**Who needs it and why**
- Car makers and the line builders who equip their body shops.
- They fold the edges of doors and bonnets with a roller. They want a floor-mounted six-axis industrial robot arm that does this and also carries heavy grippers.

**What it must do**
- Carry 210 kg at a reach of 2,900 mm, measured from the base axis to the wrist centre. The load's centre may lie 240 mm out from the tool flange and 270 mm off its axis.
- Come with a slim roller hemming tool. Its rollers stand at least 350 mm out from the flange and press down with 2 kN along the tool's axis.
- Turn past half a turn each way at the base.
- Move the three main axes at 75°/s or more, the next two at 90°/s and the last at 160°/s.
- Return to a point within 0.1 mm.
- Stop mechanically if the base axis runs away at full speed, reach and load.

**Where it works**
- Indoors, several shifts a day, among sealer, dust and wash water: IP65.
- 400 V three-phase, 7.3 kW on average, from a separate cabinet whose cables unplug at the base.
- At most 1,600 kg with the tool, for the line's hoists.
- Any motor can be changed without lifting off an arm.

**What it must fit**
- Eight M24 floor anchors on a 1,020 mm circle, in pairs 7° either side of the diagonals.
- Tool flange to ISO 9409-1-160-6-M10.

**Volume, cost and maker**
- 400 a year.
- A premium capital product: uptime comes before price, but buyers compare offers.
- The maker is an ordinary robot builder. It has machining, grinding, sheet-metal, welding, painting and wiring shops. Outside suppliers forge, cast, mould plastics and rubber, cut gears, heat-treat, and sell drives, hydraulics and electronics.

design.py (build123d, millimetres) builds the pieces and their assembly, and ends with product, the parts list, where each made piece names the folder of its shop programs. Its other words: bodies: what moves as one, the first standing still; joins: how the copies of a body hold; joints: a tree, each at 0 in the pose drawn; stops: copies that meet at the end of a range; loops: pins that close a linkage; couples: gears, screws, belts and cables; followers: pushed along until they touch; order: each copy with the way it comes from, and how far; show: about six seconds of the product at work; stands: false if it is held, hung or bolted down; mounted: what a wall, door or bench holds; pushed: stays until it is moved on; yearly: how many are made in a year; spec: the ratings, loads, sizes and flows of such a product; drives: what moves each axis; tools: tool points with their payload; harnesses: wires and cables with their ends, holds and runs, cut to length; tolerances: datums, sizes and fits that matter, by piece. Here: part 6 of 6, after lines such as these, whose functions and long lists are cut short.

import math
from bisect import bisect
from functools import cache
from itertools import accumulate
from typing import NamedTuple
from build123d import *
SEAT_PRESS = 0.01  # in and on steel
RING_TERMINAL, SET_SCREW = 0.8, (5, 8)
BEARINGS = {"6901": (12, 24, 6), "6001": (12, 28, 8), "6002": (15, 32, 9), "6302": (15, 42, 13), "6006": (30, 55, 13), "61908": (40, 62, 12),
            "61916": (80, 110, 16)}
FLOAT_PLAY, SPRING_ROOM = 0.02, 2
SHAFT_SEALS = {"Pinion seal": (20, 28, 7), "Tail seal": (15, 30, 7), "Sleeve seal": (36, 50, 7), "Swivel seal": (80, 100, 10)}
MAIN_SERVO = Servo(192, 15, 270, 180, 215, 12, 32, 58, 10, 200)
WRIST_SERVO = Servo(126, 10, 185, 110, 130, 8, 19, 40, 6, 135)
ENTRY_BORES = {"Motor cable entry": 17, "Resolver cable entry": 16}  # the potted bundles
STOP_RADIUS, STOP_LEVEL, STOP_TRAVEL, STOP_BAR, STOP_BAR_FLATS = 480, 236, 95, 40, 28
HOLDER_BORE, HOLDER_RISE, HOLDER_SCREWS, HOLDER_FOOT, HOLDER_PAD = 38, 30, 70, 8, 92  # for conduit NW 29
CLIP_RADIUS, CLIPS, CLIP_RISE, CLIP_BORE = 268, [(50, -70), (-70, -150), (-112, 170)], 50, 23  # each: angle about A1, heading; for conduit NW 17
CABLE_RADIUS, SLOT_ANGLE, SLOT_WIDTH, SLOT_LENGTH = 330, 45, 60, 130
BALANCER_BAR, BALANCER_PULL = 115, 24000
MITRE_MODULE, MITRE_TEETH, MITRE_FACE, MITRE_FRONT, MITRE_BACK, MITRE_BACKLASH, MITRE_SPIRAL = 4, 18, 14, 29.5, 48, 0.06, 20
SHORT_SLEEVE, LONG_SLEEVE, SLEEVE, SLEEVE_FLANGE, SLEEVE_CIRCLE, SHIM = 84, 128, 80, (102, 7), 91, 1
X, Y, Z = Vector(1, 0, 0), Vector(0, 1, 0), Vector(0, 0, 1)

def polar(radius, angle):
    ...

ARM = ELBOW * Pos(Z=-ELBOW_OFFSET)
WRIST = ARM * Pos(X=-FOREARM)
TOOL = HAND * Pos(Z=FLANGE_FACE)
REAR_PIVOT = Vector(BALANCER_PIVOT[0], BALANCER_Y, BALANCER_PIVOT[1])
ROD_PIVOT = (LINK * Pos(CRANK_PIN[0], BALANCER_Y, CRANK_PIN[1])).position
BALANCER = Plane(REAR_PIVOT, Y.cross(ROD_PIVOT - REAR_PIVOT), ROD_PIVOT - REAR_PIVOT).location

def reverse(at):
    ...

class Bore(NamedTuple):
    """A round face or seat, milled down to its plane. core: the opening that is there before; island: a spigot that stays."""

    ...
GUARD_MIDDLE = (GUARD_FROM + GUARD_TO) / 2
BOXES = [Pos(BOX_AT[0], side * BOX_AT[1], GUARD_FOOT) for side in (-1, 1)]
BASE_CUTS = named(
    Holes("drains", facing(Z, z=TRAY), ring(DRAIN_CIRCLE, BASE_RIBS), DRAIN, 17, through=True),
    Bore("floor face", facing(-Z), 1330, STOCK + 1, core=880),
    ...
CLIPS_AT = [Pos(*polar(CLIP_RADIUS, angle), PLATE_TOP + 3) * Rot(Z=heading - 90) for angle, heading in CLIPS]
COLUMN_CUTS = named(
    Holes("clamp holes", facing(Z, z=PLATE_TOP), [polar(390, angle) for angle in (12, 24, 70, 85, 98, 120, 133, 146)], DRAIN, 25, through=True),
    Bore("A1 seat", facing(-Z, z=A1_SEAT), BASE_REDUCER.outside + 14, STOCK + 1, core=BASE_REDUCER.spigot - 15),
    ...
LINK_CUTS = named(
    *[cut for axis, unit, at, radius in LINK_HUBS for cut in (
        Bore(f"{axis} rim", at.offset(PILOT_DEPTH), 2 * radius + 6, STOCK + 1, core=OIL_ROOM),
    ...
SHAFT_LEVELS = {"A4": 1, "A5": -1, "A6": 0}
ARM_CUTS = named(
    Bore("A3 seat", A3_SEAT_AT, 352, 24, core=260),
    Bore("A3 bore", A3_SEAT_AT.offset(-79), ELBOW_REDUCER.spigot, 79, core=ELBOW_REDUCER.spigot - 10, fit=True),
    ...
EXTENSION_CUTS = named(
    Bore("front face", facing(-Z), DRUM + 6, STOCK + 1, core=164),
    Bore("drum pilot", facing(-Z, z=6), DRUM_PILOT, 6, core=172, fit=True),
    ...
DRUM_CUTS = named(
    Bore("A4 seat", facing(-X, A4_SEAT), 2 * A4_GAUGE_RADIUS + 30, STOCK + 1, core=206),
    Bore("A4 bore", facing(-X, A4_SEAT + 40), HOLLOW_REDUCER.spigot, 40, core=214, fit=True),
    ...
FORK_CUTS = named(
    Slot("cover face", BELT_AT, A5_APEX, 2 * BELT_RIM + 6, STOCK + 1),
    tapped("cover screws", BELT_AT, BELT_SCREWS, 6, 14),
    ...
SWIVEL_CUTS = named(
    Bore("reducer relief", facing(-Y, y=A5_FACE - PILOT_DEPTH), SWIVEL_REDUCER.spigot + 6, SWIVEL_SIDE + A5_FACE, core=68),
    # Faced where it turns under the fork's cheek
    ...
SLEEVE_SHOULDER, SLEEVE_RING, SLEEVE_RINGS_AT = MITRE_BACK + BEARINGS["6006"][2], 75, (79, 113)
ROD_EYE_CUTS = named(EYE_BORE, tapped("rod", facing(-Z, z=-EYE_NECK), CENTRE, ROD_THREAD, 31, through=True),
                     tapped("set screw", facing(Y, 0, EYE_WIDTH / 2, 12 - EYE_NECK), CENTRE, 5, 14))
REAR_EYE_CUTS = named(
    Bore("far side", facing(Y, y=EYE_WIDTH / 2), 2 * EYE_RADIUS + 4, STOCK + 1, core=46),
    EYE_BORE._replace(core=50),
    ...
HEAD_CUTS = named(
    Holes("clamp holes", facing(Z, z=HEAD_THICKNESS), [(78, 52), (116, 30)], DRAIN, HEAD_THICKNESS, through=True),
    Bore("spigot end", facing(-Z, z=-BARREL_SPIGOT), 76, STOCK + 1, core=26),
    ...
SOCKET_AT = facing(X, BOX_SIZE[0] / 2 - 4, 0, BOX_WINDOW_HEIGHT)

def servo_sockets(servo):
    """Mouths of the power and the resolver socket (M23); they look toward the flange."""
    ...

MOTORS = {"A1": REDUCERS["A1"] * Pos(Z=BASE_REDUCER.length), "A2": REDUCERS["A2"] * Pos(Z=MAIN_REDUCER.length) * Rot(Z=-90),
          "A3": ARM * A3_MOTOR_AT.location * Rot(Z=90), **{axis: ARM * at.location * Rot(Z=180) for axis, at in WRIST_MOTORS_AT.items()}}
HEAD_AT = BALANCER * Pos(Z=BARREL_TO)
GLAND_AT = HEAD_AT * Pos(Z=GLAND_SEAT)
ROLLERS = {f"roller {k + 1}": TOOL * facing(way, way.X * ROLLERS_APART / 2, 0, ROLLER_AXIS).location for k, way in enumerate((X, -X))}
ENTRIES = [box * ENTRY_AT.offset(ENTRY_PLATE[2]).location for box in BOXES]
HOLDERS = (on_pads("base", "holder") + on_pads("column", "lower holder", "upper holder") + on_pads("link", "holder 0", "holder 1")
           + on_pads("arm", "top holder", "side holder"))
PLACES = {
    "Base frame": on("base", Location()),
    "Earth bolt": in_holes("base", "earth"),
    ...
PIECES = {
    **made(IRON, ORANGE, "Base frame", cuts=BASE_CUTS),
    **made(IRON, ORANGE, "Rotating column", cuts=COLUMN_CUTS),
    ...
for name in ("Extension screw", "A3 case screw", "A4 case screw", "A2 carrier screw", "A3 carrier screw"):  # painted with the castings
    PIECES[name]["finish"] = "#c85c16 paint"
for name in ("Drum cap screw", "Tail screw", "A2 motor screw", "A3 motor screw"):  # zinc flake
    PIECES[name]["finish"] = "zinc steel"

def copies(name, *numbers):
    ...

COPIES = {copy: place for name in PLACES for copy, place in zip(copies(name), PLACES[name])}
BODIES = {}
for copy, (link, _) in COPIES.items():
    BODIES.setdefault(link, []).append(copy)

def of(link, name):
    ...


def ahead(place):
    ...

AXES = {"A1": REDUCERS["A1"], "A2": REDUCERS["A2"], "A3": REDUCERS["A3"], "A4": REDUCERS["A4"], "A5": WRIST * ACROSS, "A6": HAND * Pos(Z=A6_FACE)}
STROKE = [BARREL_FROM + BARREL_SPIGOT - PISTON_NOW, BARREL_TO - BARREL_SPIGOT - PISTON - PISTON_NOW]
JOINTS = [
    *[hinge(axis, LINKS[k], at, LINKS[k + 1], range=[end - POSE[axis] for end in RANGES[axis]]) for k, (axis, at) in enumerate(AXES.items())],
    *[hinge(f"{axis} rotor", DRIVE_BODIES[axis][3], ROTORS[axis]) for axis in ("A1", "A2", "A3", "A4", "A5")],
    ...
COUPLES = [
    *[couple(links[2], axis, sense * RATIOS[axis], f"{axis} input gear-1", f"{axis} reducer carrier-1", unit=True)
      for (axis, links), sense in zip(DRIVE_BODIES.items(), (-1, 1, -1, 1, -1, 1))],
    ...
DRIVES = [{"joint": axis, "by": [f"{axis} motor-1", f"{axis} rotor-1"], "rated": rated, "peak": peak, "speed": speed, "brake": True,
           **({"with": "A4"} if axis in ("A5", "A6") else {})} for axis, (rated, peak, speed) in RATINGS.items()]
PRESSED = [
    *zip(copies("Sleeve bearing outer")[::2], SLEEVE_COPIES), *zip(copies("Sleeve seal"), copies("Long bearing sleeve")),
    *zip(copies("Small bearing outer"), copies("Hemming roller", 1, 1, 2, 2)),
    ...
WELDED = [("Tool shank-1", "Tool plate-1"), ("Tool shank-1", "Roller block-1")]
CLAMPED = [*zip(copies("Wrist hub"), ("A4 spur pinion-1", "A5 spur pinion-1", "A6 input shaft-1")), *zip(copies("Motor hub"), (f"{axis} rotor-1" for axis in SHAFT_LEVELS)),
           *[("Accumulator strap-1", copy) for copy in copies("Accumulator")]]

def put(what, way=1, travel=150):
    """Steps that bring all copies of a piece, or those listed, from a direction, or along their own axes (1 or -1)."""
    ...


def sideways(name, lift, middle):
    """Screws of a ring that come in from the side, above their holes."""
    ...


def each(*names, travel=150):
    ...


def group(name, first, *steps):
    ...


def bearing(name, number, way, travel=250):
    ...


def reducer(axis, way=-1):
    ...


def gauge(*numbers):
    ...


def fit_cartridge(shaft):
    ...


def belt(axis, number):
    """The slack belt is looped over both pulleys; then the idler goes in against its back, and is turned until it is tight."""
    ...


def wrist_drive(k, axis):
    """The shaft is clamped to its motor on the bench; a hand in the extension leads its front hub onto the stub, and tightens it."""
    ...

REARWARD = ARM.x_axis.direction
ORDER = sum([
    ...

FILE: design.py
    group("wrist", "Wrist fork-1", each("Wrist buffer", "Oil plug-1"), put("@swivel", -REARWARD, 350),
          put("@A6 input", REARWARD, 300), *map(fit_cartridge, ("A5 input", "A5 cross", "A6 cross", "A6 centre")),
          reducer("A5", 1), each("A5 case screw", "A5 carrier screw"), belt("A6", 2),
          put("A5 centre shaft", 1, 350), put("Centre shaft screw-1"), each(of("A5 centre", "Key"), "A5 driven pulley", "Small locknut-1", "Idler post", travel=60),
          belt("A5", 1), put("@belt cover", Y), put("Belt cover screw"),
          put("@reducer lid", -Y), each("Reducer lid screw", "Round cover", "Round cover screw"), gauge(3, 4),
          put("@A4 gear", REARWARD, 300), each("A4 carrier screw", of("A5 input", "Key")[1], "Tail shim"),
          put("@input stage", REARWARD, 200), sideways("A4 case screw", 26, WRIST), put("Tail spacer", 1, 250),
          [{"put": ["Stub key-3"], "path": [Y * 20, REARWARD * 250]}], each(of("fork", "Zeroing cartridge"), "Long zeroing cartridge", "Short zeroing cartridge")),
    put("@wrist", -REARWARD), sideways("Extension screw", 30.5, WRIST),
    *[wrist_drive(k, axis) for k, axis in enumerate(SHAFT_LEVELS, 1)], put("Arm cap-2"),
    group("gland", "Gland-1", put("Wiper", -1)),
    group("head", "Balancer head-1", put("Guide bush", -1), put("Head seal", -1), each("Rod seal", "Fill coupling", "Pressure gauge", "Burst disc")),
    # Piston and eye are tightened before the barrel covers the rod's flats.
    group("balancer", "Piston rod-1", put("Neck seal", -1), put("Piston", -1), put("Piston seal"), [{"put": ["Guide ring-1"], "in_place": "wound"}],
          put("@head", ahead(BALANCER), 300), put("@gland", ahead(BALANCER), 300), each("Rod eye", "Set screw"), put("Balancer barrel", -1, 400),
          sideways("Head screw", 74, GLAND_AT), put("Accumulator bracket", -1), put("Rear eye", -1), each("Rear eye screw", "Breather", "Pivot bush")),
    put("@balancer", Y, 300), each("Pivot pin", "Pivot screw", "Grease nipple", travel=250), put("Accumulator", 1, 420), put("Accumulator strap", -1),
    *[group(f"entry {k}", f"Entry plate-{k}", each(name, f"Entry nut-{k}")) + put(f"@entry {k}", -X, 60) for k, name in enumerate(ENTRY_BORES, 1)],
    put("Entry screw", 1, 40), put("Slot cover", 1, 40), put("Slot cover screw", 1, 40),
    # The first guard is laid against the front, and slid round behind the stand of the end stop.
    [{"put": ["Cable guard-1"], "turn": {"at": (0, 0, 0), "axis": Z, "angle": 180 - GUARD_MIDDLE}, "from": -X, "travel": 600}],
    put("Cable guard-2", Vector(*polar(1, -GUARD_MIDDLE)), 400), each("Guard screw", "Striker"),
    put("Box lid", X, 200), put("Lid screw", 1, 15),
    group("end stop", "Stop bar-1", put("Trailing stop", X, 450), put("Stop ring", -1, 250), put(copies("Stop washer", 2, 4), 1, 250),
          put("Crush tube", -1, 250), put(copies("Stop washer", 1, 3), -1)),
    put("@end stop", Z, 100), put("Stop bar screw", 1, 60),
    *[group(roller, f"Hemming roller-{k}", bearing("Small", 2 * k - 1, -1), put(f"Roller spacer-{k}"), bearing("Small", 2 * k, 1))
      for k, roller in enumerate(ROLLERS, 1)],
    group("hemming tool", "Tool plate-1", each("Tool shank", "Roller block", "Roller axle", "Axle spacer"),
          *[put("@" + roller, ahead(at)) for roller, at in ROLLERS.items()], put(copies("Small locknut", 2, 3))),
    put("@hemming tool", ahead(TOOL)), put("Tool screw"),
], [])


# The cabinet holds the six servo inverters, the brake outputs and the stop circuit, which cuts the inverters and drops the brakes.
#   400 V three-phase: an inverter for each motor, through X30 and four cores; at rated torque 18 A for A1 to A3 and 5 A for A4 to A6, at peak 2.5 times that.
#   24 V for the brakes: an output for each, through X30 and two cores to the motor's plug; 1.5 A for A1 to A3, 0.8 A for A4 to A6.
#   24 V, 0.5 A and RS-422: through X31 to the resolver board, which excites and reads each resolver and thermistor over a screened cable.
#   Each screen ends on a pin of its plug, and reaches the box through the board's screws.
#   Earth: a core to each motor, whose flange bonds the column or the arm; a lead from X30 to its box, one from the column to the link arm,
#   and a bolt on the base for the cabinet's bonding conductor. Their seats are masked from paint.
def spot(place, x, y, z):
    return (place * Pos(x, y, z)).position


def plug(copy, kind, place, **more):
    return {"on": copy, "by": kind, "at": place.position, "out": ahead(place), "row": place.x_axis.direction, **more}


def breakout(at, along, frame=Location()):
    return {"at": spot(frame, *at), "along": (spot(frame, *along) - frame.position).normalized()}


def covered(cover, *via):
    return {"via": via, "cover": cover}


def earth_ring(copy, size, out):
    place = COPIES[copy][1]
    return {"on": copy, "by": f"ring M{size}", "at": spot(place, 0, 0, -RING_TERMINAL), "out": spot(place, *polar(1, out), 0) - place.position, "row": ahead(place)}


def axis_ends(k, axis):
    power, resolver = (MOTORS[axis] * mouth.location for mouth in servo_sockets(MAIN_SERVO if k < 3 else WRIST_SERVO))
    module = BOXES[0] * SOCKET_AT.location * Pos((k - 2.5) * MODULE_PITCH, 0, -14) * Rot(X=180) * Rot(Z=90)
    return {f"X30 {axis}": plug("Motor socket-1", "Mega-Fit 2x3" if k < 3 else "Mini-Fit 2x3", module, keyed="coding pins", **X30_CONTACT),
            f"XM{k + 1}": plug(f"{axis} motor-1", "M23 6", power, keyed="cut to length"),
            f"J{k + 1}": {"board": "Resolver board-1", "ref": f"J{k + 1}", "keyed": "numbered sleeves"},
            f"XP{k + 1}": plug(f"{axis} motor-1", "M23 12", resolver, keyed="cut to length")}


def motor_wires(n, axis):
    """Single fine-stranded cores: three phases, earth and the brake pair."""
    phase, brake = ((4, 18), (1.5, 1.5)) if n <= 3 else ((1, 5), (0.5, 0.8))  # mm2, amps
    cores = [("U", "brown", *phase), ("V", "black", *phase), ("PE", "green-yellow", phase[0], 0),
             ("BRAKE", "red", *brake), ("RETURN", "blue", *brake), ("W", "grey", *phase)]
    return [[f"{net}{n}", f"X30 {axis}.{pin}", f"XM{n}.{pin}", f"{size} mm2 {colour} PTFE flex 600 V", amps] for pin, (net, colour, size, amps) in enumerate(cores, 1)]


def resolver_cable(n):
    cores = [(f"EXC{n}_P", "white", 0.05), (f"SIN{n}_P", "green", 0), (f"COS{n}_P", "grey", 0), (f"TEMP{n}", "red", 0), ("SCREEN", "black", 0),
             (f"EXC{n}_N", "brown", 0.05), (f"SIN{n}_N", "yellow", 0), (f"COS{n}_N", "pink", 0), ("GND", "blue", 0)]
    return {"kind": "9x0.14 screened robot cable, four twisted pairs and a drain wire", "d": 5.4, "from": f"J{n}", "to": f"XP{n}",
            "cores": [[net, str(pin), str(pin), colour, amps] for pin, (net, colour, amps) in enumerate(cores, 1)]}


MODULE_PITCH, X30_CONTACT, EARTH_WIRE = 19, {"amps": 25, "mm2": 4}, "4 mm2 green-yellow PTFE flex 600 V"
# The rolling loop round A1: radius, angle, height
A1_LOOP = [(325, -85, 104), (350, -120, 104), (355, -155, 104), (365, -190, 104), (365, -207, 104), (351, -221, 131), (318, -226, 194),
           (286, -221, 258), (272, -207, 285), (272, -173, 285), (272, -138, 285), (272, -103, 285), (272, -68, 285), (272, -33, 285)]
# For each motor: its branch, and the free lengths of its power and resolver cables
MOTOR_TAILS = [("column", 210, 178), ("shoulder", 220, 195), ("elbow", 165, 148), ("A4", 160, 170), ("A5", 135, 170), ("A6", 135, 175)]
HOLDS = {
    **{f"h{k}": {"by": f"Conduit holder-{k}", "at": spot(place, 0, 0, HOLDER_RISE), "along": place.y_axis.direction} for k, (_, place) in enumerate(HOLDERS, 1)},
    **{f"{hold} {k}": {"by": f"{name}-1", "at": spot(place, 0, 0, z), "along": ahead(place)}
       for k, (name, place) in enumerate(zip(ENTRY_BORES, ENTRIES), 1) for hold, z in (("potting", -6), ("entry", 30))},
    **{f"c{k}": {"by": f"Conduit clip-{k}", "at": spot(place, 0, 0, CLIP_RISE), "along": place.y_axis.direction} for k, place in enumerate(CLIPS_AT, 1)},
    **{name: breakout((0, 0, -36), (0, 0, 1), place) for name, place in zip(("power", "signals"), ENTRIES)},
    "merge": breakout((285, -150, 140), (-0.85, -0.5, -0.2)),
    "column": breakout((185, 115, 405), (-0.3, -1, 0.1)),
    "shoulder": breakout((-255, -195, 505), (-0.8, 0, 0.6)),
    "elbow": breakout((-22, -125, 203), (1, -0.25, 0.12), ARM),
    "A4": breakout((135, -135, 205), (1, 0, -0.5), ARM),
    "A6": breakout((180, -135, 90), (0.2, 0, -1), ARM),
    "A5": breakout((185, -135, -80), (0.2, 0, -1), ARM),
}
RUNS = [
    *[covered("sleeve", f"X30 {axis}", length, "power") for axis, length in zip(AXES, (122, 113, 108, 109, 114, 123))],
    *[[f"J{n}", length, "signals"] for n, length in enumerate((135, 128, 124, 124, 128, 135), 1)],
    ["power", 30, "potting 1", 36, "entry 1"], covered("conduit 23", "entry 1", 125, "merge"),
    ["signals", 30, "potting 2", 36, "entry 2"], covered("conduit 23", "entry 2", 385, (325, 40, 165), (335, -70, 150), "merge"),
    covered("conduit 29", "merge", 150, "h1"),
    covered("conduit 29", "h1", 2300, *[(*polar(radius, angle), z) for radius, angle, z in A1_LOOP], "h2"),
    covered("conduit 29", "h2", 394, (*polar(CABLE_RADIUS, SLOT_ANGLE), 322), "h3"),
    covered("conduit 17", "h3", 670, (-20, 310, 385), (-10, 225, 395), (100, 255, 395), "c1", 94, "column"),
    covered("conduit 17", "column", 410, (158, 20, 410), (165, -130, 400), "c2", 203, "c3", 213, "shoulder"),
    covered("conduit 29", "h3", 1220, (-200, 390, 420), (-330, 400, 650), (-230, 385, 930), "h4"),
    ["XE2", 85, "h3"], ["h4", 85, "XE3"],
    covered("conduit 29", "h4", 386, "h5"),
    covered("conduit 29", "h5", 910, (480, 370, 1560), (400, 300, 1780), "h6"),
    covered("conduit 29", "h6", 236, "h7"),
    covered("conduit 29", "h7", 106, "elbow"),
    covered("conduit 23", "elbow", 166, "A4"),
    covered("conduit 17", "A4", 127, "A6"),
    covered("conduit 12", "A6", 174, "A5"),
    *[run for n, (branch, power, resolver) in enumerate(MOTOR_TAILS, 1) for run in (covered("conduit 12", branch, power, f"XM{n}"), [branch, resolver, f"XP{n}"])],
]
DATA_WIRES = {1: ("+24V_IN", "red", 0.5), 5: ("GND", "blue", 0.5), 2: ("TX_P", "white", 0), 6: ("TX_N", "brown", 0), 3: ("RX_P", "green", 0), 7: ("RX_N", "yellow", 0)}

HARNESSES = [
    {"name": "Data lead", "after": "Board screw-4",
     "ends": {"J7": {"board": "Resolver board-1", "ref": "J7"},
              "X31": plug("Data socket-1", "solder", BOXES[1] * reverse(SOCKET_AT).offset(12).location, pitch=2)},
     "runs": [{"via": ["J7", 140, "X31"], "cover": "twisted"}],
     "wires": [[net, f"J7.{pin}", f"X31.{pin}", f"AWG24 {colour}", amps] for pin, (net, colour, amps) in DATA_WIRES.items()]},
    {"name": "Earth lead", "after": "Box earth screw-1",
     "ends": {"X30": plug("Motor socket-1", "ferrule", BOXES[0] * reverse(SOCKET_AT).offset(14).location * Pos(X=-59)), "XE1": earth_ring("Box earth screw-1", 4, 180)},
     "runs": [["X30", 95, "XE1"]], "wires": [["PE", "X30.1", "XE1.1", EARTH_WIRE]]},
    {"name": "Cable set", "after": "Accumulator-2",
     "ends": {**{name: end for k, axis in enumerate(AXES) for name, end in axis_ends(k, axis).items()},
              **{f"XE{k}": earth_ring(copy, 6, -60) for k, copy in enumerate(copies("Earth screw"), 2)}},
     "holds": HOLDS, "runs": RUNS,
     "wires": [*(wire for n, axis in enumerate(AXES, 1) for wire in motor_wires(n, axis)), ["PE", "XE2.1", "XE3.1", EARTH_WIRE]],
     "cables": [resolver_cable(n) for n in range(1, 7)]},
]

# ================================================================ At work: seconds, and A1 to A6 from the pose
HEMMING = [
    (1.3, 72, 48, -11, 0, -41, -18),  # over the door
    (0.5, 75, 66, -20, 8, -21, -14), (0.5, 90, 63, -16, 0, -20, 0), (0.5, 105, 66, -20, -8, -21, 14),  # pre-hem along its near edge
    (0.8, 99, 52, -4, -34, -53, 82), (0.8, 96, 84, -46, -31, -42, 87),  # and along its side
    (0.5, 103, 85, -52, 0, -37, 103), (0.8, 110, 54, -9, 0, -49, 110),  # final hem
    (1.6, 0, 0, 0, 0, 0, 0),
]


# ================================================================ Fits: bores H7 and spigots h7
def seat_band(d):
    """A bored seat holds IT6 and is drawn at its largest; that of the swivel's bearing, whose ring is clamped, is milled to IT8."""
    return [-0.025, 0.029] if d > 100 else [-0.013 if d <= 30 else -0.016 if d <= 50 else -0.019, 0]


def fits(cuts):
    return [{"at": cut.at.offset(cut.height / 2).origin, "d": cut.island or cut.d, "ra": 1.6,
             "size": "h7" if cut.island else seat_band(cut.d) if cut.name.endswith("bearing") else "H7"}
            for cut in cuts.values() if isinstance(cut, Bore) and (cut.fit or cut.island) and not cut.name.startswith("cap")]


def sleeve_fits(length):
    seats = ((MITRE_BACK + 6, BEARINGS["6006"][1] - SEAT_PRESS), (length - 6, BEARINGS["6006"][1] + FLOAT_PLAY))
    return [*({"at": (0, 0, z), "d": seat, "size": seat_band(seat), "ra": 1.6} for z, seat in seats),
            {"at": (0, 0, MITRE_BACK + 18), "d": SLEEVE - 0.02, "size": "h7", "ra": 0.8}]


def seal_fit(seal, z, shaft=False):
    """The bore that holds a shaft seal, or the land on which its lip runs."""
    return {"at": (0, 0, z), "d": SHAFT_SEALS[seal][not shaft], "size": "h9" if shaft else "H8", "ra": 0.4 if shaft else 1.6}


FITS = {"Base frame": fits(BASE_CUTS), "Rotating column": fits(COLUMN_CUTS), "Link arm": fits(LINK_CUTS), "Arm housing": fits(ARM_CUTS),
        "Arm extension": fits(EXTENSION_CUTS), "Wrist housing": fits(DRUM_CUTS), "Wrist fork": fits(FORK_CUTS), "Swivel housing": fits(SWIVEL_CUTS),
        "Balancer head": fits(HEAD_CUTS), "Rear eye": fits(REAR_EYE_CUTS), "Rod eye": fits(ROD_EYE_CUTS),
        "Short bearing sleeve": sleeve_fits(SHORT_SLEEVE), "Long bearing sleeve": [*sleeve_fits(LONG_SLEEVE), seal_fit("Sleeve seal", SLEEVE_SHOULDER + 4)],
        "Bearing cover": [seal_fit("Swivel seal", 5)], "Long spacer": [seal_fit("Sleeve seal", 5, shaft=True)], "Pinion spacer": [seal_fit("Pinion seal", 5, shaft=True)]}

product = {
    "name": "Six-axis industrial robot arm, 210 kg, with roller hemming tool",
    "yearly": 400,
    "pieces": PIECES,
    "bodies": BODIES,
    "joins": [*[[*both, "press"] for both in PRESSED], *[[*both, "weld"] for both in WELDED], *[[*both, "clamp"] for both in CLAMPED],
              ["Type plate-1", "Rotating column-1", "glue"], ["Arm plate-1", "Arm housing-1", "glue"]],
    "joints": JOINTS,
    "couples": COUPLES,
    "loops": [{"between": ["rod", "link"], "at": ROD_PIVOT, "axis": Y}],
    "followers": [{"joint": "trailing stop", "between": ["Trailing stop-1", "Striker-1"], "pushed": True}],
    "stops": [{"joint": "balancer stroke", "at": STROKE[0], "between": ["Piston-1", "Rear eye-1"]},
              {"joint": "balancer stroke", "at": STROKE[1], "between": ["Piston-1", "Balancer head-1"]},
              *[{"joint": "trailing stop", "at": side * STOP_TRAVEL, "between": ["Trailing stop-1", f"Stop ring-{k}"]} for k, side in enumerate((-1, 1), 1)]],
    "drives": DRIVES,
    # The rated load's centre may also lie 270 off the axis of A6, which then holds 560 N m
    "tools": [{"on": "Tool shank-1", "at": (TOOL * Pos(Z=240)).position, "payload_kg": 210}],
    "tolerances": {name: {"general": "ISO 2768-mK", "features": features} for name, features in FITS.items()},
    "harnesses": HARNESSES,
    "order": ORDER,
    "show": [{"move": dict(zip(AXES, angles)), "seconds": seconds} for seconds, *angles in HEMMING],
    "stands": False,
    "mounted": ["Base frame-1"],  # by the site's eight M24 anchors
    # 1,398 kg for the robot, 12 kg for the tool
    "spec": {"grams": 1410000, "volts": 400, "watts": 7300, "ip": 65, "mates": [["Tool flange-1", "PCD 160"]],
             "loads": [{"in": "Balancer barrel-1", "bar": BALANCER_BAR}, {"on": "Pivot pin-1", "newtons": BALANCER_PULL, "way": ahead(BALANCER), "at": REAR_PIVOT},
                       {"on": "Hemming roller-1", "newtons": 2000, "way": -ahead(TOOL)}],
             "flows": [{"of": "oil", "bar": BALANCER_BAR, "in": spot(HEAD_AT, 25, 0, -20), "out": spot(place, 0, 0, 20), "bore": 4}
                       for _, place in PLACES["Accumulator"]]},
}
